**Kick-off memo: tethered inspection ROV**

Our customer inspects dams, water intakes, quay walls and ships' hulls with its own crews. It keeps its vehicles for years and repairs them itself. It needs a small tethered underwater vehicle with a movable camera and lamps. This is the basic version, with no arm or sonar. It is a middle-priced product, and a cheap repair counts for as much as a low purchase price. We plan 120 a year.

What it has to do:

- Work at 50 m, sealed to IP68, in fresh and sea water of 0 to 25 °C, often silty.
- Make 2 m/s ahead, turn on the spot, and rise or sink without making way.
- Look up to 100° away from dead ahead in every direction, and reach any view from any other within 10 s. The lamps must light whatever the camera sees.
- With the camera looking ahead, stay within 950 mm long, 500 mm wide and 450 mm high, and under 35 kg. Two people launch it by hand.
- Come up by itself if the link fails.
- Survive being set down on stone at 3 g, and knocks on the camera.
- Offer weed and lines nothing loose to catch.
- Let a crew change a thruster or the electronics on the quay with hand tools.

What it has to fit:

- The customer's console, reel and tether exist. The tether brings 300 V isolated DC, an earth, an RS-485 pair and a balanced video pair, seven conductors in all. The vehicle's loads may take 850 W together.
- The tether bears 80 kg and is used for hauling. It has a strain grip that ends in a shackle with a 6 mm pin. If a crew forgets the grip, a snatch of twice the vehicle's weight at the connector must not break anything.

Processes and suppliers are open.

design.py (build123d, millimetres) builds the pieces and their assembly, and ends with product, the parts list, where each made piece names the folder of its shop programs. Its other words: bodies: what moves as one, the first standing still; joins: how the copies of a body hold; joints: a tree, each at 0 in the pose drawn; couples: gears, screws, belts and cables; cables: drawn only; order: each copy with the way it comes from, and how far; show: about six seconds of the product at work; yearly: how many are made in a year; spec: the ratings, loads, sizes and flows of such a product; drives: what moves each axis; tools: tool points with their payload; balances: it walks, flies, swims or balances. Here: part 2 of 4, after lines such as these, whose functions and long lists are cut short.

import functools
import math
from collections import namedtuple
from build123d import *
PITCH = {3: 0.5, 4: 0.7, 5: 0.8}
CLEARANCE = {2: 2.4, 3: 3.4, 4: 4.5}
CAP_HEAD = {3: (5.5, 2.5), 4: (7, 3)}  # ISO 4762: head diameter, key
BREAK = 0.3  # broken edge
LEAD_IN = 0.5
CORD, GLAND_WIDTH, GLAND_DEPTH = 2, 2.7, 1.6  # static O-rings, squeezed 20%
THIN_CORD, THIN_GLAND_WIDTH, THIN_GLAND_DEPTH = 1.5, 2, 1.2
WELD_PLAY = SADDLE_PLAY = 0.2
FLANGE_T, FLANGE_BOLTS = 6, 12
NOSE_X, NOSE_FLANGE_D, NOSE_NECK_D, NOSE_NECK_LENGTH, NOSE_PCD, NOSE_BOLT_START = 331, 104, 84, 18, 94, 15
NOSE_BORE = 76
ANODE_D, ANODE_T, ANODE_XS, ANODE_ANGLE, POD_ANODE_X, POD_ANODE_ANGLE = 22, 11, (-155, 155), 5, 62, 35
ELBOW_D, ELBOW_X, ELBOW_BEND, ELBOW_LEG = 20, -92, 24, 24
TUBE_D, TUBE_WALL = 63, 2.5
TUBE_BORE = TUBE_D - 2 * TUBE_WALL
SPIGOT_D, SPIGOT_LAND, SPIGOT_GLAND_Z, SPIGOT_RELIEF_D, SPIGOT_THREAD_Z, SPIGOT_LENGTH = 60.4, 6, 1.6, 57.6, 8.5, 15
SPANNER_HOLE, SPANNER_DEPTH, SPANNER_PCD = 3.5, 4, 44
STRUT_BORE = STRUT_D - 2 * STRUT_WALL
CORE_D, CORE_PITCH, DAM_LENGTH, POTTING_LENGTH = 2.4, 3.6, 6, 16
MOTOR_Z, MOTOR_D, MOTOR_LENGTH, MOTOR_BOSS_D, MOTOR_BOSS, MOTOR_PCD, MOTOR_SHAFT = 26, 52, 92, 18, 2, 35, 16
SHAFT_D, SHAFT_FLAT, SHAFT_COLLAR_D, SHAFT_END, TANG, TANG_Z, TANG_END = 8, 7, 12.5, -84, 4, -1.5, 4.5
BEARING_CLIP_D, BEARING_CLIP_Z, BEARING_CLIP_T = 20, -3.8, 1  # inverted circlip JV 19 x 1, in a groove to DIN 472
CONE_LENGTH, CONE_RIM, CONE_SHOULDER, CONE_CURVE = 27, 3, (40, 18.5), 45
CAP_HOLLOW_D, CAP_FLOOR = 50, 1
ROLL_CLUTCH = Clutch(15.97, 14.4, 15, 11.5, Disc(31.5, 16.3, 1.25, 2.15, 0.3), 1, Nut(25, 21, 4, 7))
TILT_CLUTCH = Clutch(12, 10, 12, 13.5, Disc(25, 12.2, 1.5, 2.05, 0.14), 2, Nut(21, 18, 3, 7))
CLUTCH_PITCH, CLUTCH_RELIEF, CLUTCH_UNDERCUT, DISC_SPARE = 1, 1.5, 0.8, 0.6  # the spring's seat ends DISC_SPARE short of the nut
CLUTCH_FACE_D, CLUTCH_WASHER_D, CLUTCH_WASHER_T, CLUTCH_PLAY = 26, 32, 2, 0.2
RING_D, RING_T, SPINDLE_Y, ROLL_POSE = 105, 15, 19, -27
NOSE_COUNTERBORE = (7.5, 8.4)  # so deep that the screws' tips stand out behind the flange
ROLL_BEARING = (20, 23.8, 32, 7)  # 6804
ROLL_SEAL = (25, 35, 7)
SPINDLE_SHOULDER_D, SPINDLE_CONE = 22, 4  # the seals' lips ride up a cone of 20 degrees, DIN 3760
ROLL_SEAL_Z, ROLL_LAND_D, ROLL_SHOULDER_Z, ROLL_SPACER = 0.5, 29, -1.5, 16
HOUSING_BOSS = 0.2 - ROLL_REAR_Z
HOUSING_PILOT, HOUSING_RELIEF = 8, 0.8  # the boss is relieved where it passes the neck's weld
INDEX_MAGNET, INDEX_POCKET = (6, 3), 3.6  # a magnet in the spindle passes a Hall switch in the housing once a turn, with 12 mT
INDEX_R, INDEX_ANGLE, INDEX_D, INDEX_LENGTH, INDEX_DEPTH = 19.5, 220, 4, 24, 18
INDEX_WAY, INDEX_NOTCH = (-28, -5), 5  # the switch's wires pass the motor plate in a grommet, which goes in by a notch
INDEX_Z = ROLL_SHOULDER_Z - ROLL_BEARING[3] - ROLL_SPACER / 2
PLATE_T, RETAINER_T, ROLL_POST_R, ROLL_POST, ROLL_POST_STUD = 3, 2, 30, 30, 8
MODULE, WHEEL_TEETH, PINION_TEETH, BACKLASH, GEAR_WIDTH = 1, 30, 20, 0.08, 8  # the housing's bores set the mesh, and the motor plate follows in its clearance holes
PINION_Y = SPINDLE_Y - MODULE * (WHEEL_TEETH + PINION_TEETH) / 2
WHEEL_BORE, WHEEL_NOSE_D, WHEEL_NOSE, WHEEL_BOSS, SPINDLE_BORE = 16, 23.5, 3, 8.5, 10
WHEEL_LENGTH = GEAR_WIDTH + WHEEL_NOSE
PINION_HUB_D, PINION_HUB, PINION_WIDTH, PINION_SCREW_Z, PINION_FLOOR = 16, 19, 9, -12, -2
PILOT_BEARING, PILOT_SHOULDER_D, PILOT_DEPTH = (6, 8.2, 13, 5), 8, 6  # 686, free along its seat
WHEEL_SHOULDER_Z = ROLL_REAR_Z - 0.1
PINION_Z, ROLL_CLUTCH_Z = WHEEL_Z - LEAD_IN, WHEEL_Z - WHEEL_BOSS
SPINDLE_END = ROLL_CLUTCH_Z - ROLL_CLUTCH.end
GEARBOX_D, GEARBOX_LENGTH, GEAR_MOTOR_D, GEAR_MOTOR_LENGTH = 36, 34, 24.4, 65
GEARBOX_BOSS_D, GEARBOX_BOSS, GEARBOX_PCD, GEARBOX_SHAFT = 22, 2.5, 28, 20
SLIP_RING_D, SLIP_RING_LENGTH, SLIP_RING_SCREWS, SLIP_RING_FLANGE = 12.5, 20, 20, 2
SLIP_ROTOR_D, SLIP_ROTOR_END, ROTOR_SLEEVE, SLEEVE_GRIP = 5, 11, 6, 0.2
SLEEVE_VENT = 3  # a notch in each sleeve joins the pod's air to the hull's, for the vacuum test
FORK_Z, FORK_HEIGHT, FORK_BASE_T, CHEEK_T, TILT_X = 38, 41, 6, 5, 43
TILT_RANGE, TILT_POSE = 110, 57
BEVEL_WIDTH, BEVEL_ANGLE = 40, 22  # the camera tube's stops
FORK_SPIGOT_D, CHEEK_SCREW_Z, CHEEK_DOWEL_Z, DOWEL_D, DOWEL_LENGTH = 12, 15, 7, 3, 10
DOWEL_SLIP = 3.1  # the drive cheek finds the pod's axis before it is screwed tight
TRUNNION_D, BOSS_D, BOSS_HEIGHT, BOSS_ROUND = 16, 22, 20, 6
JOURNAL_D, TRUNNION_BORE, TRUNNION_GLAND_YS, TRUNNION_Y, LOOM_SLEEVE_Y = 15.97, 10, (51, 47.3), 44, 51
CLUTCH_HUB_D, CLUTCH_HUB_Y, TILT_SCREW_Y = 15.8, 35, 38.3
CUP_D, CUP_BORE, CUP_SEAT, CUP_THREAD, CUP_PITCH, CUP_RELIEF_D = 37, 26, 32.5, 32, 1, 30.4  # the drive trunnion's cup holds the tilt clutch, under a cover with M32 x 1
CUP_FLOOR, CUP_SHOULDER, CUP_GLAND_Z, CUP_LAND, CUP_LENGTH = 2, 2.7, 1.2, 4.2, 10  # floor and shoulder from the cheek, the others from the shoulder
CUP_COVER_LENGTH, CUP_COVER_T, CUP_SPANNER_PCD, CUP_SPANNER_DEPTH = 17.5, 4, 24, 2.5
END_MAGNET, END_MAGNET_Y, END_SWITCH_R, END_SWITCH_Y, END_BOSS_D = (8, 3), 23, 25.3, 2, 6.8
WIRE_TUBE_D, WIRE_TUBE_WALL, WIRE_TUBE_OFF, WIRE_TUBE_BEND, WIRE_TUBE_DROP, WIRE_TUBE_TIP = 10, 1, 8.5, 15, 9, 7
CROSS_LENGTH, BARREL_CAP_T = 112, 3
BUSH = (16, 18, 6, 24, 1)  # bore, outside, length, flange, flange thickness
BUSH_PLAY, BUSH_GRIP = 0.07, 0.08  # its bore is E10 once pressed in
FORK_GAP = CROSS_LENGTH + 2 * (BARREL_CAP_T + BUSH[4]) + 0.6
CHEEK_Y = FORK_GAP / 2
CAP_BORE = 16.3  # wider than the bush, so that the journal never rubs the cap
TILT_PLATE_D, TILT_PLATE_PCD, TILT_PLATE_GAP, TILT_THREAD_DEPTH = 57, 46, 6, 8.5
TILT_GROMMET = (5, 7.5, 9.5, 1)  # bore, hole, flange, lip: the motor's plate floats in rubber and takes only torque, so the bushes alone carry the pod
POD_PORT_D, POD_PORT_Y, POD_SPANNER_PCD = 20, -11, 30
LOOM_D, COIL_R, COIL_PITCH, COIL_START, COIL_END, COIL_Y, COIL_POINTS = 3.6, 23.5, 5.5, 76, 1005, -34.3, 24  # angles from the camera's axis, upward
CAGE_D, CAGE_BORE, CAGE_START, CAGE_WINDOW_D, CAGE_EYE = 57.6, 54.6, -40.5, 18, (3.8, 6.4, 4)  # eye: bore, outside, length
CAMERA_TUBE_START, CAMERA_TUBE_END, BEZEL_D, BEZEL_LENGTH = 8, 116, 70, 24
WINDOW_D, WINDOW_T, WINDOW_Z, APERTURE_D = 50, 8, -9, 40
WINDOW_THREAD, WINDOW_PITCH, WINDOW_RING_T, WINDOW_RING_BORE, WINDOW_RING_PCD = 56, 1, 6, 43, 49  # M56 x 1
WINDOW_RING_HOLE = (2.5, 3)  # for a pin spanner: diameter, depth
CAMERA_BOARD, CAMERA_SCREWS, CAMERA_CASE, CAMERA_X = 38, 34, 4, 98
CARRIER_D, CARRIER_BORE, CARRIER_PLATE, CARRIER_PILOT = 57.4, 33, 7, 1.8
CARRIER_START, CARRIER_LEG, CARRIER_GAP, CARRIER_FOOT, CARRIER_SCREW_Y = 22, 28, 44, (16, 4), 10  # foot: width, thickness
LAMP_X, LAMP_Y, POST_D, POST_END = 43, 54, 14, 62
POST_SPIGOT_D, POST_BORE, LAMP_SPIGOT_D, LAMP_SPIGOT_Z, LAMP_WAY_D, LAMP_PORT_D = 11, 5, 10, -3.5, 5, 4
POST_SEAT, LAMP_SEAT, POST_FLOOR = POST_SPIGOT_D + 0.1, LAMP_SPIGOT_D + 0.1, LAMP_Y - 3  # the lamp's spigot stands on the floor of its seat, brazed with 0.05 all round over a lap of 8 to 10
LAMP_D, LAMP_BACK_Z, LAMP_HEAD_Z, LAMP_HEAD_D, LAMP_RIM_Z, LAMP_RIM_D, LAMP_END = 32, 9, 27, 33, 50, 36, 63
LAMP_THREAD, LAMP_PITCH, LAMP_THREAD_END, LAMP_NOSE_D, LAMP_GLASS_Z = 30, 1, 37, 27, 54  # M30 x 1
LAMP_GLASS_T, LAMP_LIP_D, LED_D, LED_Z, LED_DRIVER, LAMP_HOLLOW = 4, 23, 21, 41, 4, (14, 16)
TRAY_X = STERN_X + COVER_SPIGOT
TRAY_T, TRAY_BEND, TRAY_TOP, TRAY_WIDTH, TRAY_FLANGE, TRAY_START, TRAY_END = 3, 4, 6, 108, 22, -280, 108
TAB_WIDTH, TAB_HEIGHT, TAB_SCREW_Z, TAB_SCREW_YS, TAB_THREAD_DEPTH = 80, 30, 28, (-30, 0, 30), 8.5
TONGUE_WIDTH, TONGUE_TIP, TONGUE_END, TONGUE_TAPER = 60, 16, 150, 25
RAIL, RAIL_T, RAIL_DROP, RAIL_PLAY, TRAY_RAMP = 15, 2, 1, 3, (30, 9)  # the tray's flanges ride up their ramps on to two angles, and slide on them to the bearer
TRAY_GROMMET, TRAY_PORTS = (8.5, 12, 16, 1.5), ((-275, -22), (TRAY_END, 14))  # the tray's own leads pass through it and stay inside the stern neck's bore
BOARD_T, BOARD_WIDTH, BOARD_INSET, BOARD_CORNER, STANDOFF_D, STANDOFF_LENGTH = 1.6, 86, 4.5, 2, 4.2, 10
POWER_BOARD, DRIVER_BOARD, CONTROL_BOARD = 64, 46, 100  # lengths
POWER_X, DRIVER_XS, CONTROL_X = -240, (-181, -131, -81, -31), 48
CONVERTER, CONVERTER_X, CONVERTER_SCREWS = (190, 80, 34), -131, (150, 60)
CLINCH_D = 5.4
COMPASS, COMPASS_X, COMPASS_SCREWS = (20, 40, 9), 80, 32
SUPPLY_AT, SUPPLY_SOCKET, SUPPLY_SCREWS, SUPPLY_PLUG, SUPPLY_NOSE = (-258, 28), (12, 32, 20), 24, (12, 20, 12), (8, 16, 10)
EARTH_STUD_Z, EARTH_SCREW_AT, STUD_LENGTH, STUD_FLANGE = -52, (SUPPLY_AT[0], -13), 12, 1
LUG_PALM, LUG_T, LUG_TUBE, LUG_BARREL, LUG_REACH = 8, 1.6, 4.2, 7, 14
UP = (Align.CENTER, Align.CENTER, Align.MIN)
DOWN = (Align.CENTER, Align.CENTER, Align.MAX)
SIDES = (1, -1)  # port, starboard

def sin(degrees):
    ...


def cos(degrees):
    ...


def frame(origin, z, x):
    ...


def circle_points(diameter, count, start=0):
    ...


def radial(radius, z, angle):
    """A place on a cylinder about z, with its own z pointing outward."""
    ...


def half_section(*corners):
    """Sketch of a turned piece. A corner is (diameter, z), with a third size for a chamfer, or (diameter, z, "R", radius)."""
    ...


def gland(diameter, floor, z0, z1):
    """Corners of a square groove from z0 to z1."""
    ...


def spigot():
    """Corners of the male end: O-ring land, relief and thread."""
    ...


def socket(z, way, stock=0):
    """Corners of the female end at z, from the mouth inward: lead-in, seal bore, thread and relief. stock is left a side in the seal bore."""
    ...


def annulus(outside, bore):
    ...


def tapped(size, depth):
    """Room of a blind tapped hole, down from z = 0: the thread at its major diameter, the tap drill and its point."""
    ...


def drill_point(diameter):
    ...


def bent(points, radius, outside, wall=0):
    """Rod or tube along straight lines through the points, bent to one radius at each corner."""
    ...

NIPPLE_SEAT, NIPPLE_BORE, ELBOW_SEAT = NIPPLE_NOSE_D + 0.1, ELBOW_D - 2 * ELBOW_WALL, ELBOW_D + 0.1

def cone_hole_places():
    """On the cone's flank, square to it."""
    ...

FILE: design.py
def make_nose_cone():
    with BuildPart() as cone:
        revolve(half_section((0, -CONE_LENGTH), (2, -CONE_LENGTH), (CONE_SHOULDER[0], -CONE_SHOULDER[1], "R", CONE_CURVE), (TUBE_D, -CONE_RIM), (TUBE_D, 0, BREAK), *spigot(),
                             (CAP_HOLLOW_D, SPIGOT_LENGTH, LEAD_IN), (CAP_HOLLOW_D, CAP_FLOOR, "R", 1), (0, CAP_FLOOR)), Axis.Z)
        with Locations(*cone_hole_places()):
            Cylinder(SPANNER_HOLE / 2, 2 * SPANNER_DEPTH, mode=Mode.SUBTRACT)
    return cone.part


# ================================================================ camera roll
NOSE_BOLTS = circle_points(NOSE_PCD, FLANGE_BOLTS, NOSE_BOLT_START)
ROLL_POSTS = circle_points(2 * ROLL_POST_R, 3, -90)
GEARBOX_SCREWS = circle_points(GEARBOX_PCD, 4, 45)
SLIP_RING_HOLES = [(side * SLIP_RING_SCREWS / 2, 0) for side in SIDES]
INDEX_AT = (INDEX_R * cos(INDEX_ANGLE), SPINDLE_Y + INDEX_R * sin(INDEX_ANGLE))


def make_roll_housing():
    seat, seal, boss, pilot = ROLL_BEARING[2], ROLL_SEAL[1], NOSE_BORE - 0.1, PILOT_BEARING[2]
    with BuildPart() as housing:
        revolve(half_section((0, -HOUSING_BOSS), (boss - HOUSING_RELIEF, -HOUSING_BOSS, 1), (boss - HOUSING_RELIEF, -HOUSING_PILOT - 1.5), (boss, -HOUSING_PILOT), (boss, 0),
                             (RING_D, 0, LEAD_IN), (RING_D, RING_T, 0.8), (0, RING_T)), Axis.Z)
        with Locations((0, 0, RING_T)), PolarLocations(NOSE_PCD / 2, FLANGE_BOLTS, NOSE_BOLT_START):
            CounterBoreHole(CLEARANCE[4] / 2, NOSE_COUNTERBORE[0] / 2, NOSE_COUNTERBORE[1], RING_T)
        bores = half_section((0, RING_T), (seal + 1, RING_T), (seal, RING_T - LEAD_IN), (seal, ROLL_SEAL_Z), (ROLL_LAND_D, ROLL_SEAL_Z), (ROLL_LAND_D, ROLL_SHOULDER_Z),
                             (seat, ROLL_SHOULDER_Z), (seat, LEAD_IN - HOUSING_BOSS), (seat + 1, -HOUSING_BOSS), (0, -HOUSING_BOSS))
        revolve(Pos(0, SPINDLE_Y) * bores, Axis((0, SPINDLE_Y, 0), (0, 0, 1)), mode=Mode.SUBTRACT)
        with Locations(*[frame((x, y, -HOUSING_BOSS), (0, 0, -1), (1, 0, 0)) for x, y in ROLL_POSTS]):
            add(tapped(4, ROLL_POST_STUD + 1), mode=Mode.SUBTRACT)
        with Locations(frame((*INDEX_AT, -HOUSING_BOSS), (0, 0, -1), (1, 0, 0))):
            Hole((INDEX_D + 0.1) / 2, INDEX_DEPTH)
        with Locations((0, PINION_Y, -HOUSING_BOSS)):
            add(turned((0, 0), (pilot + 2 * BREAK, 0), (pilot, BREAK), (pilot, PILOT_DEPTH), (0, PILOT_DEPTH)), mode=Mode.SUBTRACT)  # H7
    return housing.part


def make_bearing_spacer():
    with BuildPart() as spacer:
        revolve(half_section((ROLL_LAND_D, 0), (ROLL_BEARING[2] - 0.1, 0, BREAK), (ROLL_BEARING[2] - 0.1, ROLL_SPACER, BREAK), (ROLL_LAND_D, ROLL_SPACER)), Axis.Z)
    return spacer.part


def plate(diameter, thickness, holes):
    """A round plate on z = 0 with holes (x, y, diameter)."""
    with BuildPart() as disc:
        with BuildSketch():
            Circle(diameter / 2)
            for x, y, size in holes:
                with Locations((x, y)):
                    Circle(size / 2, mode=Mode.SUBTRACT)
        extrude(amount=thickness)
    return disc.part


def gearbox_holes(y):
    return [(0, y, GEARBOX_BOSS_D + 0.2), *[(u, y + v, CLEARANCE[3]) for u, v in GEARBOX_SCREWS]]


def make_bearing_retainer():
    return plate(NOSE_BORE - 2, RETAINER_T, [(0, SPINDLE_Y, ROLL_LAND_D), (0, PINION_Y, PILOT_BEARING[2] + 1), (*INDEX_AT, INDEX_D + 1), *[(x, y, CLEARANCE[4]) for x, y in ROLL_POSTS]])


def make_roll_motor_plate():
    holes = [*gearbox_holes(PINION_Y), (0, SPINDLE_Y, SLIP_RING_D + 0.2), (*INDEX_WAY, TILT_GROMMET[1])]
    with BuildPart() as part:
        add(plate(NOSE_BORE - 2, PLATE_T, holes + [(x, SPINDLE_Y, 3) for x, _ in SLIP_RING_HOLES] + [(x, y, CLEARANCE[4]) for x, y in ROLL_POSTS]))
        with Locations(INDEX_WAY):
            Box(NOSE_BORE, INDEX_NOTCH, PLATE_T, align=(Align.MAX, Align.CENTER, Align.MIN), mode=Mode.SUBTRACT)
    return part.part


def gear_outline(teeth):
    """Involute teeth of 20 degrees, one of them centred on +x."""
    pitch = MODULE * teeth / 2
    base, root, tip = pitch * cos(20), pitch - 1.25 * MODULE, pitch + MODULE
    involute = lambda r: math.sqrt((r / base) ** 2 - 1) - math.acos(base / r)
    half = lambda r: math.degrees((math.pi * MODULE / 2 - BACKLASH) / (2 * pitch) + involute(pitch) - involute(max(r, base)))
    radii = [root + (tip - root) * k / 5 for k in range(6)]
    polar = lambda r, angle: (r * cos(angle), r * sin(angle))
    with BuildSketch() as outline:
        with BuildLine():
            for k in range(teeth):
                middle = 360 * k / teeth
                rising, falling = ([polar(r, middle + side * half(r)) for r in radii] for side in (-1, 1))
                Spline(*rising)
                RadiusArc(rising[-1], falling[-1], -tip)
                Spline(*falling)
                RadiusArc(falling[0], polar(root, middle + 360 / teeth - half(root)), -root)
        make_face()
    return outline.sketch


def make_roll_wheel():
    """Both of its ends are friction faces of the clutch."""
    with BuildPart() as wheel:
        extrude(gear_outline(WHEEL_TEETH), GEAR_WIDTH)
        revolve(half_section((0, -WHEEL_BOSS), (CLUTCH_FACE_D, -WHEEL_BOSS), (CLUTCH_FACE_D, GEAR_WIDTH), (WHEEL_NOSE_D, GEAR_WIDTH), (WHEEL_NOSE_D, WHEEL_LENGTH), (0, WHEEL_LENGTH)), Axis.Z)
        Hole(WHEEL_BORE / 2)
        chamfer(wheel.edges().filter_by(GeomType.CIRCLE).filter_by(lambda e: abs(e.radius - WHEEL_BORE / 2) < 0.01), LEAD_IN)
    return wheel.part


def clutch_stack(clutch, discs=None):
    """Height of the washer and of so many discs on it; all, if left out."""
    return CLUTCH_WASHER_T + (clutch.discs if discs is None else discs) * (clutch.disc.free - clutch.disc.travel)


def clutch_end(clutch, z, way):
    """Corners of a shaft beyond the friction face at z: the seat of washer and spring, a relief and the nut's thread."""
    seat, relief = clutch_stack(clutch) - DISC_SPARE, clutch.thread - 2 * CLUTCH_UNDERCUT
    corners = [(clutch.shaft, seat), (relief, seat), (relief, seat + CLUTCH_RELIEF), (clutch.thread, seat + CLUTCH_RELIEF), (clutch.thread, clutch.end, LEAD_IN)]
    return [(diameter, z + way * length, *edge) for diameter, length, *edge in corners]


def clutch_flats(clutch, z, way):
    """Room of the two flats that key the washer."""
    with BuildPart() as room:
        with Locations(*[(side * (clutch.flats + clutch.shaft) / 2, 0, z - way * LEAD_IN) for side in SIDES]):
            Box(clutch.shaft, clutch.shaft, 2 * clutch.end, align=UP if way > 0 else DOWN)
    return room.part


def keyed_washer(clutch, outside):
    with BuildPart() as washer:
        with BuildSketch():
            Circle((round(clutch.shaft) + CLUTCH_PLAY) / 2)
            Rectangle(clutch.flats + CLUTCH_PLAY, outside, mode=Mode.INTERSECT)
        hole = extrude(amount=CLUTCH_WASHER_T, mode=Mode.PRIVATE)
        Cylinder(outside / 2, CLUTCH_WASHER_T, align=UP)
        add(hole, mode=Mode.SUBTRACT)
    return washer.part


def make_clutch_washer():
    return keyed_washer(ROLL_CLUTCH, CLUTCH_WASHER_D)


def make_clutch_lining():
    return keyed_washer(TILT_CLUTCH, TILT_CLUTCH.disc.outside)


PILOT_Z = -HOUSING_BOSS - PINION_Z


def make_roll_pinion():
    journal, end = PILOT_BEARING[0], PILOT_Z + PILOT_BEARING[3]  # k5
    with BuildPart() as pinion:
        extrude(gear_outline(PINION_TEETH), PINION_WIDTH)
        revolve(half_section((SHAFT_D, -PINION_HUB, BREAK), (PINION_HUB_D, -PINION_HUB, BREAK), (PINION_HUB_D, 0), (PILOT_SHOULDER_D, PINION_WIDTH), (PILOT_SHOULDER_D, PILOT_Z), (journal, PILOT_Z),
                             (journal, end, BREAK), (0, end), (0, PINION_FLOOR + drill_point(SHAFT_D)), (SHAFT_D, PINION_FLOOR)), Axis.Z)
        with Locations(radial(PINION_HUB_D / 2, PINION_SCREW_Z, 0)):
            Hole(4 / 2, PINION_HUB_D / 3)  # M4
    return pinion.part


# ================================================================ fork
WIRE_TUBE_Y = CHEEK_Y + CHEEK_T + WIRE_TUBE_OFF
WIRE_TUBE_CORNER = Vector(-WIRE_TUBE_OFF, -WIRE_TUBE_Y, -WIRE_TUBE_DROP)
WIRE_TUBE_START, WIRE_TUBE_END = Vector(-WIRE_TUBE_OFF, 0, 0), Vector(TILT_X, -WIRE_TUBE_Y, 0)
SPINDLE_PORT_Z, WIRE_TUBE_SEAT = FORK_Z - WIRE_TUBE_OFF, WIRE_TUBE_D + 0.1
SPINDLE_FLOOR = SPINDLE_PORT_Z + WIRE_TUBE_D / 2


def make_spindle():
    """z as in the roll housing; the wires leave toward +x."""
    journal, track = ROLL_BEARING[0], ROLL_SEAL[0]  # ground k5 and h8
    nose, floor = FORK_SPIGOT_D - 0.05, SPINDLE_FLOOR
    with BuildPart() as spindle:
        revolve(half_section((SPINDLE_BORE, SPINDLE_END, BREAK), *reversed(clutch_end(ROLL_CLUTCH, ROLL_CLUTCH_Z, -1)), (ROLL_CLUTCH.shaft, WHEEL_SHOULDER_Z),
                             (journal, WHEEL_SHOULDER_Z, BREAK), (journal, ROLL_SHOULDER_Z), (SPINDLE_SHOULDER_D, ROLL_SHOULDER_Z), (track, ROLL_SHOULDER_Z + SPINDLE_CONE),
                             (track, FORK_Z), (nose, FORK_Z), (nose, FORK_Z + FORK_BASE_T - 1, LEAD_IN),
                             (0, FORK_Z + FORK_BASE_T - 1), (0, floor + drill_point(SPINDLE_BORE)), (SPINDLE_BORE, floor)), Axis.Z)
        with Locations(radial(track / 2, SPINDLE_PORT_Z, 0)):
            Hole(WIRE_TUBE_SEAT / 2, track / 2)
        with Locations(radial(journal / 2, INDEX_Z, 0)):
            Hole((INDEX_MAGNET[0] + 0.1) / 2, INDEX_POCKET)
        add(clutch_flats(ROLL_CLUTCH, ROLL_CLUTCH_Z, -1), mode=Mode.SUBTRACT)
    return spindle.part


CHEEK_SCREWS = [(FORK_BASE_T / 2, side * CHEEK_SCREW_Z) for side in SIDES]
CHEEK_DOWELS = [(FORK_BASE_T / 2, side * CHEEK_DOWEL_Z) for side in SIDES]
DOWEL_DEPTH = DOWEL_LENGTH - CHEEK_T + LEAD_IN
DOWEL_HOLE_DEPTH, CHEEK_THREAD_DEPTH = DOWEL_DEPTH + 1.5, 8.5
END_POCKET = frame((FORK_BASE_T, END_MAGNET_Y, 0), (1, 0, 0), (0, 1, 0))


def bevel_place(side):
    """The plane that the camera tube touches at the end of its swing, z out of the metal."""
    normal = Vector(cos(BEVEL_ANGLE), 0, side * sin(BEVEL_ANGLE))
    return frame(Vector(TILT_X, 0, 0) - normal * TUBE_D / 2, normal, (0, 1, 0))


def make_fork_base():
    with BuildPart() as base:
        Box(FORK_BASE_T, FORK_GAP, FORK_HEIGHT, align=(Align.MIN, Align.CENTER, Align.CENTER))
        with Locations(*map(bevel_place, SIDES)):
            Box(BEVEL_WIDTH, 2 * FORK_HEIGHT, FORK_BASE_T, align=UP, mode=Mode.SUBTRACT)
        with Locations(Plane.YZ):
            Hole(FORK_SPIGOT_D / 2)
        with Locations(*[frame((x, CHEEK_Y, z), (0, 1, 0), (1, 0, 0)) for x, z in CHEEK_SCREWS]):
            add(tapped(3, CHEEK_THREAD_DEPTH), mode=Mode.SUBTRACT)
        with Locations(*[frame((x, CHEEK_Y, z), (0, 1, 0), (1, 0, 0)) for x, z in CHEEK_DOWELS]):
            Hole(DOWEL_D / 2, DOWEL_HOLE_DEPTH)
        with Locations(END_POCKET):
            Hole((END_MAGNET[0] + 0.1) / 2, INDEX_POCKET)
    return base.part


def cheek(holes):
    with BuildPart() as part:
        with BuildSketch():
            Rectangle(TILT_X, FORK_HEIGHT, align=(Align.MIN, Align.CENTER))
            with Locations((TILT_X, 0)):
                Circle(FORK_HEIGHT / 2)
            for x, y, size in [(TILT_X, 0, TRUNNION_D), *holes]:
                with Locations((x, y)):
                    Circle(size / 2, mode=Mode.SUBTRACT)
        extrude(amount=CHEEK_T)
    return part.part


def make_cable_cheek():
    return cheek([])


def make_drive_cheek():
    """Its inner face lies on z = 0."""
    return cheek([(*at, CLEARANCE[3]) for at in CHEEK_SCREWS] + [(*at, DOWEL_SLIP) for at in CHEEK_DOWELS])


BOSS_Y = CHEEK_Y + CHEEK_T
TILT_CLUTCH_Y, CUP_Y, STEM_BORE = BOSS_Y + CUP_FLOOR, BOSS_Y + CUP_SHOULDER, TILT_CLUTCH.shaft + 0.1
TILT_PLATE_Y = CROSS_LENGTH / 2 - SPIGOT_LENGTH - TILT_PLATE_GAP
CABLE_TRUNNION_FLOOR, CLUTCH_SHAFT_FLOOR = WIRE_TUBE_Y + WIRE_TUBE_D / 2 - 1, TILT_PLATE_Y - PLATE_T + GEARBOX_SHAFT + 1.5
# the inner end of a trunnion, with its lead-in for the O-rings; z is the distance from the middle of the pod
JOURNAL = [(JOURNAL_D - 1.2, TRUNNION_Y), (JOURNAL_D, TRUNNION_Y + 1), (JOURNAL_D, BOSS_Y)]


def make_cable_trunnion():
    """The edge between port and bore is rounded by hand."""
    floor = CABLE_TRUNNION_FLOOR
    with BuildPart() as trunnion:
        revolve(half_section(*JOURNAL, (BOSS_D, BOSS_Y), (BOSS_D, BOSS_Y + BOSS_HEIGHT, "R", BOSS_ROUND), (0, BOSS_Y + BOSS_HEIGHT),
                             (0, floor + drill_point(TRUNNION_BORE)), (TRUNNION_BORE, floor), (TRUNNION_BORE, TRUNNION_Y, 1)), Axis.Z)
        with Locations(radial(BOSS_D / 2, WIRE_TUBE_Y, 0)):
            Hole(WIRE_TUBE_SEAT / 2, BOSS_D / 2)
    return trunnion.part


def make_drive_trunnion():
    """Its inner end and the floor of its cup are the friction faces of the tilt clutch."""
    land, groove, relief, end = CUP_SEAT - 0.1, CUP_Y + CUP_GLAND_Z, CUP_Y + CUP_LAND, CUP_Y + CUP_LENGTH
    with BuildPart() as trunnion:
        revolve(half_section(*JOURNAL, (CUP_D, BOSS_Y), (CUP_D, CUP_Y, BREAK), (land, CUP_Y), *gland(land, CUP_SEAT - 2 * THIN_GLAND_DEPTH, groove, groove + THIN_GLAND_WIDTH), (land, relief),
                             *gland(CUP_THREAD, CUP_RELIEF_D, relief, relief + CLUTCH_RELIEF)[1:], (CUP_THREAD, end, 0.7), (CUP_BORE, end, BREAK), (CUP_BORE, TILT_CLUTCH_Y),
                             (STEM_BORE, TILT_CLUTCH_Y, BREAK), (STEM_BORE, TRUNNION_Y, BREAK)), Axis.Z)
    return trunnion.part


def make_clutch_shaft():
    """It sits on the tilt motor's shaft, and its nut draws its hub against the drive trunnion."""
    floor = CLUTCH_SHAFT_FLOOR
    with BuildPart() as shaft:
        revolve(half_section((CLUTCH_HUB_D, CLUTCH_HUB_Y, BREAK), (CLUTCH_HUB_D, TRUNNION_Y, BREAK), (TILT_CLUTCH.shaft, TRUNNION_Y), *clutch_end(TILT_CLUTCH, TILT_CLUTCH_Y, 1),
                             (0, TILT_CLUTCH_Y + TILT_CLUTCH.end), (0, floor + drill_point(SHAFT_D)), (SHAFT_D, floor), (SHAFT_D, CLUTCH_HUB_Y, BREAK)), Axis.Z)
        add(clutch_flats(TILT_CLUTCH, TILT_CLUTCH_Y, 1), mode=Mode.SUBTRACT)
        with Locations(radial(CLUTCH_HUB_D / 2, TILT_SCREW_Y, 0)):
            Hole(4 / 2, CLUTCH_HUB_D / 3)  # M4
    return shaft.part


CUP_COVER_THREAD, CUP_COVER_FLOOR = (CUP_LAND + 1, CUP_LENGTH), CUP_COVER_LENGTH - CUP_COVER_T


def make_clutch_cover():
    """z from the cup's shoulder."""
    (start, end), floor = CUP_COVER_THREAD, CUP_COVER_FLOOR
    with BuildPart() as cover:
        revolve(half_section((CUP_SEAT + 0.8, 0), (CUP_D, 0, BREAK), (CUP_D, CUP_COVER_LENGTH, "R", 2), (0, CUP_COVER_LENGTH), (0, floor), (CUP_BORE, floor), (CUP_BORE, end + 2.5), (CUP_THREAD + 0.3, end + 2.5),
                             (CUP_THREAD + 0.3, end), (CUP_THREAD, end), (CUP_THREAD, start), (CUP_SEAT, start), (CUP_SEAT, 1.1)), Axis.Z)
        with Locations((0, 0, CUP_COVER_LENGTH)), PolarLocations(CUP_SPANNER_PCD / 2, 2):
            Hole(SPANNER_HOLE / 2, CUP_SPANNER_DEPTH)
    return cover.part


def wire_tube_corners():
    start, end = (tip + (WIRE_TUBE_CORNER - tip).normalized() * WIRE_TUBE_TIP for tip in (WIRE_TUBE_START, WIRE_TUBE_END))
    return [start, WIRE_TUBE_CORNER, end]


def make_wire_tube():
    return bent(wire_tube_corners(), WIRE_TUBE_BEND, WIRE_TUBE_D, WIRE_TUBE_WALL)


# ================================================================ pod
def make_cross_barrel():
    """Along z; the camera tube stands on +x."""
    with BuildPart() as barrel:
        revolve(half_section((TUBE_D, -CROSS_LENGTH / 2), (TUBE_D, CROSS_LENGTH / 2), *socket(CROSS_LENGTH / 2, -1), *reversed(socket(-CROSS_LENGTH / 2, 1))), Axis.Z)
        with Locations(radial(TUBE_D / 2, POD_PORT_Y, 0)):
            Hole(POD_PORT_D / 2, 3 * TUBE_WALL)  # for the wires
        with Locations(radial(TUBE_D / 2, CARRIER_SCREW_Y, 0)):
            Hole(4 / 2, 2 * TUBE_WALL)  # M4, inside the camera tube
    return barrel.part

def coil_place(angle):
    """A place on the loom's coil, in the cross barrel's coordinates, with z along the loom."""
    at = (COIL_R * cos(angle), -COIL_R * sin(angle), COIL_Y + COIL_PITCH * (angle - COIL_START) / 360)
    return frame(at, (-sin(angle), -cos(angle), COIL_PITCH / (math.tau * COIL_R)), (cos(angle), -sin(angle), 0))


END_SWITCHES = [Rot(0, 0, side * (180 - TILT_RANGE)) * Pos(END_SWITCH_R, 0, END_SWITCH_Y) for side in SIDES]


def make_loom_cage():
    """It lines the cross barrel round the loom's coil and carries the tilt's switches; the tip of the carrier's screw clocks it."""
    end, (eye_bore, eye, eye_length) = END_SWITCH_Y + INDEX_LENGTH, CAGE_EYE
    with BuildPart() as cage:
        revolve(half_section((CAGE_BORE, CAGE_START), (CAGE_D, CAGE_START), (CAGE_D, end, LEAD_IN), (CAGE_BORE, end)), Axis.Z)
        with Locations(*END_SWITCHES):
            Cylinder(END_BOSS_D / 2, INDEX_LENGTH - LEAD_IN, align=UP)
            Cylinder((INDEX_D + 0.2) / 2, INDEX_LENGTH, align=UP, mode=Mode.SUBTRACT)
        with Locations(coil_place(COIL_END)):
            Cylinder(eye / 2, eye_length)
            Box(CAGE_BORE / 2 - COIL_R + LEAD_IN, eye - 1, eye_length, align=(Align.MIN, Align.CENTER, Align.CENTER))
            Cylinder(eye_bore / 2, eye_length, mode=Mode.SUBTRACT)
        for y, size in ((POD_PORT_Y, CAGE_WINDOW_D), (CARRIER_SCREW_Y, CLEARANCE[4])):
            with Locations(radial(CAGE_D / 2, y, 0)):
                Hole(size / 2, CAGE_D / 8)
    return cage.part


def make_camera_tube():
    """Along z from the tilt axis, which lies along x."""
    with BuildPart() as tube:
        revolve(half_section((TUBE_BORE, CAMERA_TUBE_START), (TUBE_D, CAMERA_TUBE_START), (TUBE_D, CAMERA_TUBE_END), *socket(CAMERA_TUBE_END, -1)), Axis.Z)
        with Locations(Plane.YZ):
            Cylinder((TUBE_D + SADDLE_PLAY) / 2, 2 * TUBE_D, mode=Mode.SUBTRACT)
        with Locations(radial(0, LAMP_X, 0)):
            Hole(POST_SEAT / 2)
    return tube.part


TILT_PLATE_SCREWS = circle_points(TILT_PLATE_PCD, 3, 90)
CAP_GLAND_ZS = sorted(CROSS_LENGTH / 2 - y for y in TRUNNION_GLAND_YS)


def make_barrel_cap():
    """Its two O-rings lie still in their grooves and run on the trunnion's steel."""
    bore, seat, seat_end = CAP_BORE, BUSH[1], BUSH[2] - BUSH[4] + LEAD_IN - BARREL_CAP_T
    glands = [corner for z in reversed(CAP_GLAND_ZS) for corner in gland(bore, TRUNNION_D + 2 * THIN_GLAND_DEPTH, z + THIN_GLAND_WIDTH / 2, z - THIN_GLAND_WIDTH / 2)]
    with BuildPart() as cap:
        revolve(half_section((seat, -BARREL_CAP_T, LEAD_IN), (TUBE_D, -BARREL_CAP_T, 0.8), (TUBE_D, 0), *spigot(), (bore, SPIGOT_LENGTH, 2), *glands, (bore, seat_end, BREAK), (seat, seat_end)), Axis.Z)
        with Locations((0, 0, -BARREL_CAP_T)), PolarLocations(POD_SPANNER_PCD / 2, 2):
            Hole(SPANNER_HOLE / 2, BARREL_CAP_T)
        with Locations(*[(x, y, SPIGOT_LENGTH) for x, y in TILT_PLATE_SCREWS]):
            add(tapped(3, TILT_THREAD_DEPTH), mode=Mode.SUBTRACT)
    return cap.part


def make_tilt_motor_plate():
    return plate(TILT_PLATE_D, PLATE_T, [*gearbox_holes(0), *[(x, y, TILT_GROMMET[1]) for x, y in TILT_PLATE_SCREWS]])


WINDOW_SEAT = WINDOW_D + 0.2
WINDOW_FRONT = WINDOW_Z - WINDOW_T
WINDOW_GLAND_Z = WINDOW_Z - WINDOW_T / 2
CAMERA_HOLES = [(x * CAMERA_SCREWS / 2, y * CAMERA_SCREWS / 2) for x in SIDES for y in SIDES]


def make_bezel():
    relief = WINDOW_FRONT + LEAD_IN
    with BuildPart() as bezel:
        revolve(half_section((BEZEL_D, -BEZEL_LENGTH, 1), (BEZEL_D, 0, LEAD_IN), *spigot(), (APERTURE_D, SPIGOT_LENGTH, LEAD_IN), (APERTURE_D, WINDOW_Z), (WINDOW_SEAT, WINDOW_Z),
                             *gland(WINDOW_SEAT, WINDOW_D + 2 * GLAND_DEPTH, WINDOW_GLAND_Z + GLAND_WIDTH / 2, WINDOW_GLAND_Z - GLAND_WIDTH / 2), (WINDOW_SEAT, relief, LEAD_IN),
                             (WINDOW_THREAD + 0.3, relief), (WINDOW_THREAD + 0.3, relief - 2), (WINDOW_THREAD, relief - 2), (WINDOW_THREAD, -BEZEL_LENGTH)), Axis.Z)
    return bezel.part


CARRIER_END, CARRIER_FOOT_Z = CAMERA_X - BOARD_T, TUBE_D / 2 + CARRIER_FOOT[1]


def make_camera_carrier():
    """Along z from the tilt axis, which lies along x. Its saddle is screwed to the cross barrel, and so sets the view upright to that axis; the bezel turns free of it."""
    with BuildPart() as carrier:
        with BuildSketch(Plane.XY.offset(CARRIER_START)):
            Rectangle(CARRIER_LEG, TUBE_D)
            Rectangle(CARRIER_LEG, CARRIER_GAP, mode=Mode.SUBTRACT)
        extrude(amount=CARRIER_END - CARRIER_START)
        with Locations((CARRIER_SCREW_Y, 0, CARRIER_START)):
            Box(CARRIER_FOOT[0], TUBE_D, CARRIER_FOOT_Z - CARRIER_START, align=UP)
        extrude(Plane.XY.offset(CARRIER_END) * annulus(TUBE_D, CARRIER_BORE), -CARRIER_PLATE)
        Cylinder(CARRIER_D / 2, CAMERA_TUBE_END, align=UP, mode=Mode.INTERSECT)
        with Locations(frame((0, 0, 0), (1, 0, 0), (0, 0, -1))):
            Cylinder(TUBE_D / 2, TUBE_D, mode=Mode.SUBTRACT)
        with Locations((CARRIER_SCREW_Y, 0, CARRIER_FOOT_Z)):
            Hole(CLEARANCE[4] / 2, 2 * CARRIER_FOOT[1])
        with Locations(*[(x, y, CARRIER_END) for x, y in CAMERA_HOLES]):
            Hole(CARRIER_PILOT / 2, CARRIER_PLATE)
    return carrier.part


def make_window():
    with BuildPart() as window:
        revolve(half_section((0, 0), (WINDOW_D, 0, 0.8), (WINDOW_D, WINDOW_T, 0.8), (0, WINDOW_T)), Axis.Z)
    return window.part


def make_window_ring():
    with BuildPart() as ring:
        revolve(half_section((WINDOW_RING_BORE, 0, 1), (WINDOW_THREAD, 0, 0.7), (WINDOW_THREAD, WINDOW_RING_T, 0.7), (WINDOW_RING_BORE, WINDOW_RING_T)), Axis.Z)
        with PolarLocations(WINDOW_RING_PCD / 2, 4, 45):
            Hole(WINDOW_RING_HOLE[0] / 2, WINDOW_RING_HOLE[1])
    return ring.part


def make_lamp_post():
    """z is the distance from the camera's axis; the lamp points to +x."""
    floor = POST_FLOOR
    with BuildPart() as post:
        revolve(half_section((POST_BORE, TUBE_BORE / 2 - 1, LEAD_IN), (POST_SPIGOT_D, TUBE_BORE / 2 - 1, BREAK), (POST_SPIGOT_D, TUBE_D / 2), (POST_D, TUBE_D / 2), (POST_D, POST_END, LEAD_IN), (0, POST_END),
                             (0, floor + drill_point(POST_BORE)), (POST_BORE, floor)), Axis.Z)
        with Locations(radial(POST_D / 2, LAMP_Y, 0)):
            Hole(LAMP_SEAT / 2, POST_D / 2 - LAMP_SPIGOT_Z)
    return post.part


LAMP_STEP_Z = LAMP_GLASS_Z - THIN_GLAND_DEPTH


def make_lamp_housing():
    """z from the post's axis; the lead comes in from +x."""
    shoulder = LAMP_HEAD_Z - BREAK
    with BuildPart() as housing:
        revolve(half_section((LAMP_WAY_D, LAMP_SPIGOT_Z, LEAD_IN), (LAMP_SPIGOT_D, LAMP_SPIGOT_Z, BREAK), (LAMP_SPIGOT_D, LAMP_BACK_Z), (LAMP_D, LAMP_BACK_Z, "R", 3), (LAMP_D, shoulder, BREAK),
                             *gland(LAMP_THREAD, LAMP_THREAD - 1.6, shoulder, shoulder + 2.5)[1:], (LAMP_THREAD, LAMP_THREAD_END, 0.7), (LAMP_NOSE_D, LAMP_THREAD_END), (LAMP_NOSE_D, LAMP_STEP_Z, BREAK),
                             (LAMP_LIP_D, LAMP_STEP_Z), (LAMP_LIP_D, LAMP_GLASS_Z), (LED_D, LAMP_GLASS_Z), (LED_D, LED_Z), (LAMP_HOLLOW[0], LED_Z), (LAMP_HOLLOW[0], LAMP_HOLLOW[1]), (LAMP_WAY_D, LAMP_HOLLOW[1])), Axis.Z)
        with Locations(radial(LAMP_SPIGOT_D / 2, 0, 0)):
            Hole(LAMP_PORT_D / 2, LAMP_SPIGOT_D / 2)
    return housing.part


def make_lamp_head():
    bore, lip, thread_end = LAMP_NOSE_D + 0.2, LAMP_GLASS_Z + LAMP_GLASS_T, LAMP_THREAD_END + LEAD_IN
    with BuildPart() as part:
        revolve(half_section((LAMP_THREAD, LAMP_HEAD_Z), (LAMP_HEAD_D, LAMP_HEAD_Z, BREAK), (LAMP_HEAD_D, LAMP_RIM_Z), (LAMP_RIM_D, LAMP_RIM_Z, LEAD_IN), (LAMP_RIM_D, LAMP_END, 1), (LAMP_THREAD - 1, LAMP_END),
                             (LED_D + 1, lip + 1.5), (LED_D + 1, lip), (bore, lip), (bore, thread_end + 2, BREAK), (LAMP_THREAD + 0.3, thread_end + 2), (LAMP_THREAD + 0.3, thread_end), (LAMP_THREAD, thread_end)), Axis.Z)
    return part.part


# ================================================================ electronics tray and boards
def board_holes(length):
    return [(x * (length / 2 - BOARD_INSET), y * (BOARD_WIDTH / 2 - BOARD_INSET)) for x in SIDES for y in SIDES]


BOARDS = [(POWER_X, POWER_BOARD), *[(x, DRIVER_BOARD) for x in DRIVER_XS], (CONTROL_X, CONTROL_BOARD)]
STANDOFFS = [(at + x, y) for at, length in BOARDS for x, y in board_holes(length)]
CONVERTER_HOLES = [(x * CONVERTER_SCREWS[0] / 2, y * CONVERTER_SCREWS[1] / 2) for x in SIDES for y in SIDES]
COMPASS_HOLES, SUPPLY_HOLES = ([(0, side * span / 2) for side in SIDES] for span in (COMPASS_SCREWS, SUPPLY_SCREWS))
TONGUE = [(TONGUE_END, TONGUE_TIP / 2), (TONGUE_END - TONGUE_TAPER, TONGUE_WIDTH / 2), (TRAY_END, TONGUE_WIDTH / 2)]  # its port half
TRAY_HOLES = [(x, y, STANDOFF_D) for x, y in STANDOFFS] + [(CONVERTER_X + x, y, CLEARANCE[3]) for x, y in CONVERTER_HOLES]
TRAY_HOLES += [(*EARTH_SCREW_AT, CLINCH_D)] + [(x, y, TRAY_GROMMET[1]) for x, y in TRAY_PORTS] + [(COMPASS_X + x, y, CLEARANCE[3]) for x, y in COMPASS_HOLES]
TRAY_HOLES += [(SUPPLY_AT[0] + x, SUPPLY_AT[1] + y, CLEARANCE[3]) for x, y in SUPPLY_HOLES]


def angle_section(corner, first, second):
    """Section of a bent sheet; corner, first and second are points on its outer face."""
    corner, first, second = Vector(corner), Vector(first), Vector(second)
    a, b = (first - corner).normalized() * TRAY_T, (second - corner).normalized() * TRAY_T
    with BuildSketch() as strip:
        with BuildLine():
            Polyline(first, corner, second, second + a, corner + a + b, first + b, close=True)
        make_face()
        fillet(strip.vertices().sort_by_distance(corner)[0], TRAY_BEND + TRAY_T)
        fillet(strip.vertices().sort_by_distance(corner + a + b)[0], TRAY_BEND)
    return strip.sketch


def make_tray():
    """In the hull's coordinates: a channel with a tab for the stern cover and a tongue for the bearer."""
    under = TRAY_TOP - TRAY_T
    with BuildPart() as tray:
        channel = angle_section((TRAY_WIDTH / 2, TRAY_TOP), (0, TRAY_TOP), (TRAY_WIDTH / 2, TRAY_TOP - TRAY_FLANGE))
        extrude(Plane.YZ.offset(TRAY_START) * channel, TRAY_END - TRAY_START, dir=(1, 0, 0))
        with BuildSketch(Plane.XZ.shift_origin((TRAY_END, 0, TRAY_TOP - TRAY_FLANGE))):
            Polygon((0, 0), (0, TRAY_RAMP[1]), (-TRAY_RAMP[0], 0), align=None)
        extrude(amount=TRAY_WIDTH, both=True, mode=Mode.SUBTRACT)
        mirror(about=Plane.XZ)
        extrude(Plane.XZ * angle_section((TRAY_X, under), (TRAY_START, under), (TRAY_X, TRAY_TOP + TAB_HEIGHT)), TAB_WIDTH / 2, both=True)
        with BuildSketch(Plane.XY.offset(under)):
            Polygon(*[(x, -y) for x, y in reversed(TONGUE)], *TONGUE, align=None)
        extrude(amount=TRAY_T)
        with BuildSketch(Plane.XY.offset(under)):
            for x, y, size in TRAY_HOLES:
                with Locations((x, y)):
                    Circle(size / 2)
        extrude(amount=TRAY_T, mode=Mode.SUBTRACT)
        with Locations(*[frame((TRAY_X + TRAY_T, y, TAB_SCREW_Z), (1, 0, 0), (0, 1, 0)) for y in TAB_SCREW_YS]):
            Hole(CLEARANCE[4] / 2, TRAY_T)
    return tray.part


def oblong(length, width, thickness, holes, size):
    with BuildPart() as part:
        with BuildSketch():
            RectangleRounded(length, width, BOARD_CORNER)
            with Locations(*holes):
                Circle(size / 2, mode=Mode.SUBTRACT)
        extrude(amount=thickness)
    return part.part


def make_power_board():
    return oblong(POWER_BOARD, BOARD_WIDTH, BOARD_T, board_holes(POWER_BOARD), 3.2)


def make_driver_board():
    return oblong(DRIVER_BOARD, BOARD_WIDTH, BOARD_T, board_holes(DRIVER_BOARD), 3.2)


def make_control_board():
    return oblong(CONTROL_BOARD, BOARD_WIDTH, BOARD_T, board_holes(CONTROL_BOARD), 3.2)


# ================================================================ bought parts
def turned(*corners):
    with BuildPart() as part:
        revolve(half_section(*corners), Axis.Z)
    return part.part


def with_key_socket(blank, top, key, depth):
    with BuildPart() as screw:
        add(blank)
        with BuildSketch(Plane.XY.offset(top)):
            RegularPolygon(key / 2, 6, major_radius=False)
        extrude(amount=-depth, mode=Mode.SUBTRACT)
    return screw.part


@functools.cache
def make_cap_screw(size, length):
    across, key = CAP_HEAD[size]
    return with_key_socket(turned((0, -length), (size, -length, 0.12 * size), (size, 0), (across, 0), (across, size, 0.1 * size), (0, size)), size, key, 0.55 * size)


def make_mount_screw():
    return with_key_socket(turned((0, -8), (3, -8, 0.3), (3, -1.86), (6.72, 0), (0, 0)), 0, 2, 1.3)  # ISO 10642 M3x8


def make_camera_screw():
    return turned((0, -6.5), (0.4, -6.5), (2.2, -4.74), (2.2, 0), (4.2, 0), (4.2, 1.06), (2.8, 1.83), (0, 1.83))  # ISO 7049 2.2 x 6.5


SET_SCREW = 5  # ISO 4026 M4x5


def make_set_screw():
    return with_key_socket(turned((0, -SET_SCREW), (4, -SET_SCREW, 0.48), (4, 0), (0, 0)), 0, 2, 1.5)


def make_pin(diameter, length):
    return turned((0, 0), (diameter, 0, diameter / 10), (diameter, length, diameter / 10), (0, length))


def make_magnet(diameter, thickness):
    return turned((0, 0), (diameter, 0, 0.15), (diameter, thickness, 0.15), (0, thickness))


def make_sleeve(bore, outside, length):
    return turned((bore, 0), (outside, 0), (outside, length), (bore, length))


def hexagon_on(blank, z, height, across):
    with BuildPart() as part:
        add(blank)
        with BuildSketch(Plane.XY.offset(z)):
            Circle(across)
            RegularPolygon(across / 2, 6, major_radius=False, mode=Mode.SUBTRACT)
        extrude(amount=height, mode=Mode.SUBTRACT)
    return part.part


def make_propeller_nut():
    return hexagon_on(turned((5, 0), (9.2, 0, 0.55), (9.2, 4.7, 0.55), (7.5, 4.7), (7.5, 6.2, 0.55), (5, 6.2)), 0, 4.7, 8)  # ISO 7040 M5


def make_clutch_nut(clutch):
    """A slotted ring; a spring ring in its crown grips the thread."""
    outside, across, slot, height = clutch.nut
    with BuildPart() as nut:
        revolve(half_section((clutch.thread, 0), (outside, 0, 1.5), (outside, height, LEAD_IN), (clutch.thread, height)), Axis.Z)
        with PolarLocations(across / 2, 4):
            Box(outside, slot, height, align=(Align.MIN, Align.CENTER, Align.MIN), mode=Mode.SUBTRACT)
    return nut.part


def make_disc_spring(outside, bore, thickness, free, travel):
    """As it is set; its outer edge stands on z = 0."""
    return turned((outside, 0), (outside, thickness), (bore, free - travel), (bore, free - travel - thickness))


def make_earth_nut():
    return hexagon_on(turned((4, 0), (8, 0, LEAD_IN), (8, 3.2, LEAD_IN), (6.6, 3.2), (6.6, 5, LEAD_IN), (4, 5)), 0, 3.2, 7)  # ISO 10511 M4


def make_weld_stud():
    return turned((0, 0), (5.5, 0), (5.5, STUD_FLANGE, 0.25), (3.5, STUD_FLANGE), (3.5, 2), (4, 2), (4, STUD_LENGTH, 0.4), (0, STUD_LENGTH))  # ISO 13918 PT M4


def make_anode():
    return hexagon_on(turned((4, 0), (ANODE_D, 0, LEAD_IN), (ANODE_D, ANODE_T, "R", 3), (4, ANODE_T)), ANODE_T / 2, ANODE_T, 17)


def make_earth_lug():
    """Its palm lies on z = 0, the wire leaves along +x."""
    with BuildPart() as lug:
        with BuildSketch():
            Circle(LUG_PALM / 2)
            Rectangle(LUG_REACH - LUG_BARREL + 1, LUG_TUBE - 1, align=(Align.MIN, Align.CENTER))
            Circle(4.3 / 2, mode=Mode.SUBTRACT)
        extrude(amount=LUG_T)
        with Locations(frame((LUG_REACH, 0, LUG_TUBE / 2), (1, 0, 0), (0, 1, 0))):
            Cylinder(LUG_TUBE / 2, LUG_BARREL, align=DOWN)
            Hole(1.3, LUG_BARREL - 1.5)
    return lug.part


def make_roll_post():
    """Male-female hexagon standoff M4, 7 across flats."""
    across, undercut = 7, 1.5 * PITCH[4]
    with BuildPart() as post:
        Cylinder(0.59 * across, ROLL_POST, align=UP)
        chamfer(post.edges().filter_by(GeomType.CIRCLE), 0.08 * across)
        with BuildSketch():
            RegularPolygon(across / 2, 6, major_radius=False, rotation=30)
        extrude(amount=ROLL_POST, mode=Mode.INTERSECT)
        with Locations((0, 0, ROLL_POST)):
            Cylinder(4 / 2, ROLL_POST_STUD, align=DOWN, mode=Mode.SUBTRACT)
        Cylinder(4 / 2 - 0.65 * PITCH[4], undercut, align=DOWN)
        with Locations((0, 0, -undercut)):
            Cylinder(4 / 2, ROLL_POST_STUD - undercut, align=DOWN)
        chamfer(post.edges().group_by(Axis.Z)[0], 0.6 * PITCH[4])
    return post.part


def make_clinch_nut():
    return turned((4, -0.9), (CLINCH_D, -0.9), (CLINCH_D, 0), (7.9, 0), (7.9, 2), (4, 2))


@functools.cache
def make_o_ring(bore, cord):
    with BuildPart() as ring:
        Torus((bore + cord) / 2, cord / 2)
    return ring.part


def make_inner_ring(bore, race, outside, width):
    return turned((bore, 0, BREAK), (race, 0), (race, width), (bore, width, BREAK))


def make_outer_ring(bore, race, outside, width):
    """With its balls and shields, which stand back from the faces."""
    rim = outside - (race - bore)
    return turned((outside, 0, BREAK), (outside, width, BREAK), (rim, width), (rim, width - 0.3), (race + 0.2, width - 0.3), (race + 0.2, 0.3), (rim, 0.3), (rim, 0))


def make_shaft_seal(shaft, outside, width):
    """The sprung lip faces the water, at +z."""
    room = outside - shaft
    outline = [(0.93, 0), (1, 0.1), (1, 0.9), (0.93, 1), (0.76, 1), (0.72, 0.28), (0.38, 0.28), (0.38, 0.95), (0.24, 0.95), (0, 0.72), (0.22, 0.28), (0.24, 0)]
    return turned(*[(shaft + across * room, along * width) for across, along in outline])


def make_shaft_circlip(groove, thickness, width, lug):
    """DIN 471, sprung into its groove."""
    with BuildPart() as clip:
        with BuildSketch():
            with Locations((0, 0.2 * width)):
                Circle(groove / 2 + 0.8 * width)
            Rectangle(2.8 * lug, groove, align=(Align.CENTER, Align.MAX))
            Circle(groove / 2 + lug, mode=Mode.INTERSECT)
            Circle(groove / 2, mode=Mode.SUBTRACT)
            Rectangle(0.85 * lug, groove, align=(Align.CENTER, Align.MAX), mode=Mode.SUBTRACT)
            with Locations(*[(side * 0.9 * lug, -math.sqrt((groove + lug) ** 2 / 4 - (0.9 * lug) ** 2)) for side in SIDES]):
                Circle(0.23 * lug, mode=Mode.SUBTRACT)
        extrude(amount=thickness)
    return clip.part


def make_bore_circlip():
    """JV 19 x 1, sprung into its groove. Its lugs point outward, so it bears on the bearing's outer ring alone."""
    outer, width, offset, lug, gap, hole = BEARING_CLIP_D / 2, 2.2, 0.5, 2.5, 5, 1.3
    with BuildPart() as clip:
        with BuildSketch():
            Rectangle(gap + 2 * lug, 2 * outer, align=(Align.CENTER, Align.MAX))
            Circle(outer, mode=Mode.INTERSECT)
            with Locations((0, offset)):
                Circle(outer - offset)
            Circle(outer - width, mode=Mode.SUBTRACT)
            Rectangle(gap, 2 * outer, align=(Align.CENTER, Align.MAX), mode=Mode.SUBTRACT)
            with PolarLocations(outer - width / 2, 2, -115, 50, endpoint=True):
                Circle(hole / 2, mode=Mode.SUBTRACT)
        extrude(amount=BEARING_CLIP_T)
    return clip.part


def make_bush():
    bore, outside, length, flange, thickness = BUSH
    return turned((bore + BUSH_PLAY, thickness, BREAK), (flange, thickness), (flange, 0), (outside + BUSH_GRIP, 0), (outside + BUSH_GRIP, thickness - length, BREAK), (bore + BUSH_PLAY, thickness - length))


def make_elbow_bush():
    """It lines the end of the elbow, which lies below z = 0."""
    way_through, grip, flange = NIPPLE_BORE - 3, NIPPLE_BORE + 0.1, ELBOW_D - 1
    return turned((way_through, 1.5, "R", 1), (flange, 1.5, "R", 0.5), (flange, 0), (grip, 0), (grip, -8, LEAD_IN), (way_through, -8))


def make_grommet(bore, hole, flange, lip, panel):
    """The panel lies on z = 0; the rubber grips its hole and what passes through."""
    return turned((bore - 0.1, -lip), (flange, -lip, "R", lip / 2), *gland(flange, hole + 0.1, 0, panel), (flange, panel + lip, "R", lip / 2), (bore - 0.1, panel + lip))


def with_cores(blank):
    """With the holes of a motor's two cores."""
    with BuildPart() as part:
        add(blank)
        with GridLocations(0, CORE_PITCH, 1, 2):
            Hole(CORE_D / 2)
    return part.part


def make_two_hole_bush():
    """It stops the end of a tube, which lies below z = 0."""
    grip, flange = STRUT_BORE + 0.1, STRUT_BORE + 3
    return with_cores(turned((0, 1.5), (flange, 1.5, "R", 0.5), (flange, 0), (grip, 0), (grip, -DAM_LENGTH, LEAD_IN), (0, -DAM_LENGTH)))


def make_lead_potting():
    return with_cores(turned((0, 0), (STRUT_BORE - 0.04, 0), (STRUT_BORE - 0.04, POTTING_LENGTH), (0, POTTING_LENGTH)))


def make_notched_sleeve(bore, seat):
    outside = seat + SLEEVE_GRIP
    with BuildPart() as sleeve:
        with BuildSketch():
            add(annulus(outside, bore))
            with Locations((outside / 2, 0)):
                Circle(SLEEVE_VENT / 2, mode=Mode.SUBTRACT)
        extrude(amount=ROTOR_SLEEVE)
    return sleeve.part


def make_stuck_on(width, thickness, length):
    """A small unit that sticks by its back, which lies on y = 0."""
    with BuildPart() as unit:
        Box(width, thickness, length, align=(Align.CENTER, Align.MAX, Align.MIN))
        fillet(unit.edges().filter_by(Axis.Z).group_by(Axis.Y)[0], 1.5)
    return unit.part


MOTOR_SCREWS = circle_points(MOTOR_PCD, 2)
MOTOR_THREAD_DEPTH, GEARBOX_THREAD_DEPTH, SHAFT_SUNK = 8, 7, 7
MOTOR_SOCKET_X, MOTOR_SOCKET, GEAR_MOTOR_SOCKET_R, GEAR_MOTOR_SOCKET_Z = -15, 4, 15, 9


def make_thruster_motor():
    """Its face lies on z = 0, the shaft points to +z."""
    back = -MOTOR_LENGTH
    with BuildPart() as motor:
        revolve(half_section((0, -SHAFT_SUNK), (SHAFT_D + 0.2, -SHAFT_SUNK), (SHAFT_D + 0.2, MOTOR_BOSS), (MOTOR_BOSS_D, MOTOR_BOSS, BREAK), (MOTOR_BOSS_D, 0), (MOTOR_D, 0, 1), (MOTOR_D, back, 1.5),
                             (MOTOR_BOSS_D, back), (MOTOR_BOSS_D, back - 2, LEAD_IN), (0, back - 2)), Axis.Z)
        with Locations(*MOTOR_SCREWS):
            Hole(4 / 2, MOTOR_THREAD_DEPTH)
        with Locations((MOTOR_SOCKET_X, 0, back)):
            Box(8, 12, MOTOR_SOCKET, align=DOWN)  # keyed two-pole socket
    return motor.part


def make_d_shaft(length, flat):
    with BuildPart() as shaft:
        revolve(half_section((0, 0.2 - SHAFT_SUNK), (SHAFT_D, 0.2 - SHAFT_SUNK), (SHAFT_D, length, 0.4), (0, length)), Axis.Z)
        with Locations((SHAFT_FLAT, 0, length)):
            Box(SHAFT_D, SHAFT_D, flat, align=DOWN, mode=Mode.SUBTRACT)
    return shaft.part


def make_gear_motor():
    back = -GEAR_MOTOR_LENGTH
    with BuildPart() as motor:
        revolve(half_section((0, -SHAFT_SUNK), (SHAFT_D + 0.2, -SHAFT_SUNK), (SHAFT_D + 0.2, GEARBOX_BOSS), (GEARBOX_BOSS_D, GEARBOX_BOSS, BREAK), (GEARBOX_BOSS_D, 0), (GEARBOX_D, 0, 0.4), (GEARBOX_D, -GEARBOX_LENGTH, 0.4),
                             (GEAR_MOTOR_D, -GEARBOX_LENGTH), (GEAR_MOTOR_D, back + 6), (GEAR_MOTOR_D - 2, back + 6), (GEAR_MOTOR_D - 2, back, 1), (0, back)), Axis.Z)
        with Locations(*GEARBOX_SCREWS):
            Hole(3 / 2, GEARBOX_THREAD_DEPTH)
        with Locations((-GEAR_MOTOR_SOCKET_R, 0, back + GEAR_MOTOR_SOCKET_Z)):
            Box(7, 13, 6, align=UP)  # six-way socket of motor and encoder
    return motor.part


def make_slip_ring():
    """Its flange bears on z = 0, the rotor points to +z."""
    with BuildPart() as case:
        with BuildSketch():
            SlotOverall(SLIP_RING_SCREWS + 7, SLIP_RING_D + 0.5)
            with Locations(*SLIP_RING_HOLES):
                Circle(CLEARANCE[3] / 2, mode=Mode.SUBTRACT)
        extrude(amount=-SLIP_RING_FLANGE)
        revolve(half_section((0, -SLIP_RING_LENGTH), (SLIP_RING_D, -SLIP_RING_LENGTH, LEAD_IN), (SLIP_RING_D, PLATE_T, BREAK), (0, PLATE_T)), Axis.Z)
        with Locations((0, 0, PLATE_T)):
            Hole(SLIP_ROTOR_D / 2 + 0.1, 10)
    return case.part


def make_slip_ring_rotor():
    return turned((0, PLATE_T - 9.8), (SLIP_ROTOR_D, PLATE_T - 9.8), (SLIP_ROTOR_D, SLIP_ROTOR_END, BREAK), (0, SLIP_ROTOR_END))


def make_camera():
    """Board camera: its board lies on z = 0, the lens points to -z."""
    with BuildPart() as camera:
        add(oblong(CAMERA_BOARD, CAMERA_BOARD, BOARD_T, CAMERA_HOLES, CLEARANCE[2]))
        revolve(half_section((0, 0), (20, 0), (20, -8), (12, -8), (12, -15), (16, -15), (16, -21, LEAD_IN), (11, -21), (0, -22)), Axis.Z)
        with Locations((0, 0, BOARD_T)):
            Box(22, 22, CAMERA_CASE, align=UP)
    return camera.part


def make_led_module():
    """Emitter and driver on a metal-core board, with its reflector; the board lies on z = 0."""
    top = LAMP_GLASS_Z - LED_Z - LEAD_IN
    return turned((0, -LED_DRIVER), (12, -LED_DRIVER), (12, 0), (LED_D - 0.2, 0, BREAK), (LED_D - 0.2, top), (LED_D - 2, top), (9, 2.5), (7, 2.5), (7, 3.2), (0, 3.2))


def make_lamp_glass():
    return turned((0, 0), (LAMP_NOSE_D, 0, BREAK), (LAMP_NOSE_D, LAMP_GLASS_T, BREAK), (0, LAMP_GLASS_T))


SOCKET_D, SOCKET_LENGTH, SOCKET_INSERT_Z, SOCKET_NECK_D, SOCKET_FLANGE_D, UNION_END = 33, 56, 28, 26, 29, 23.5
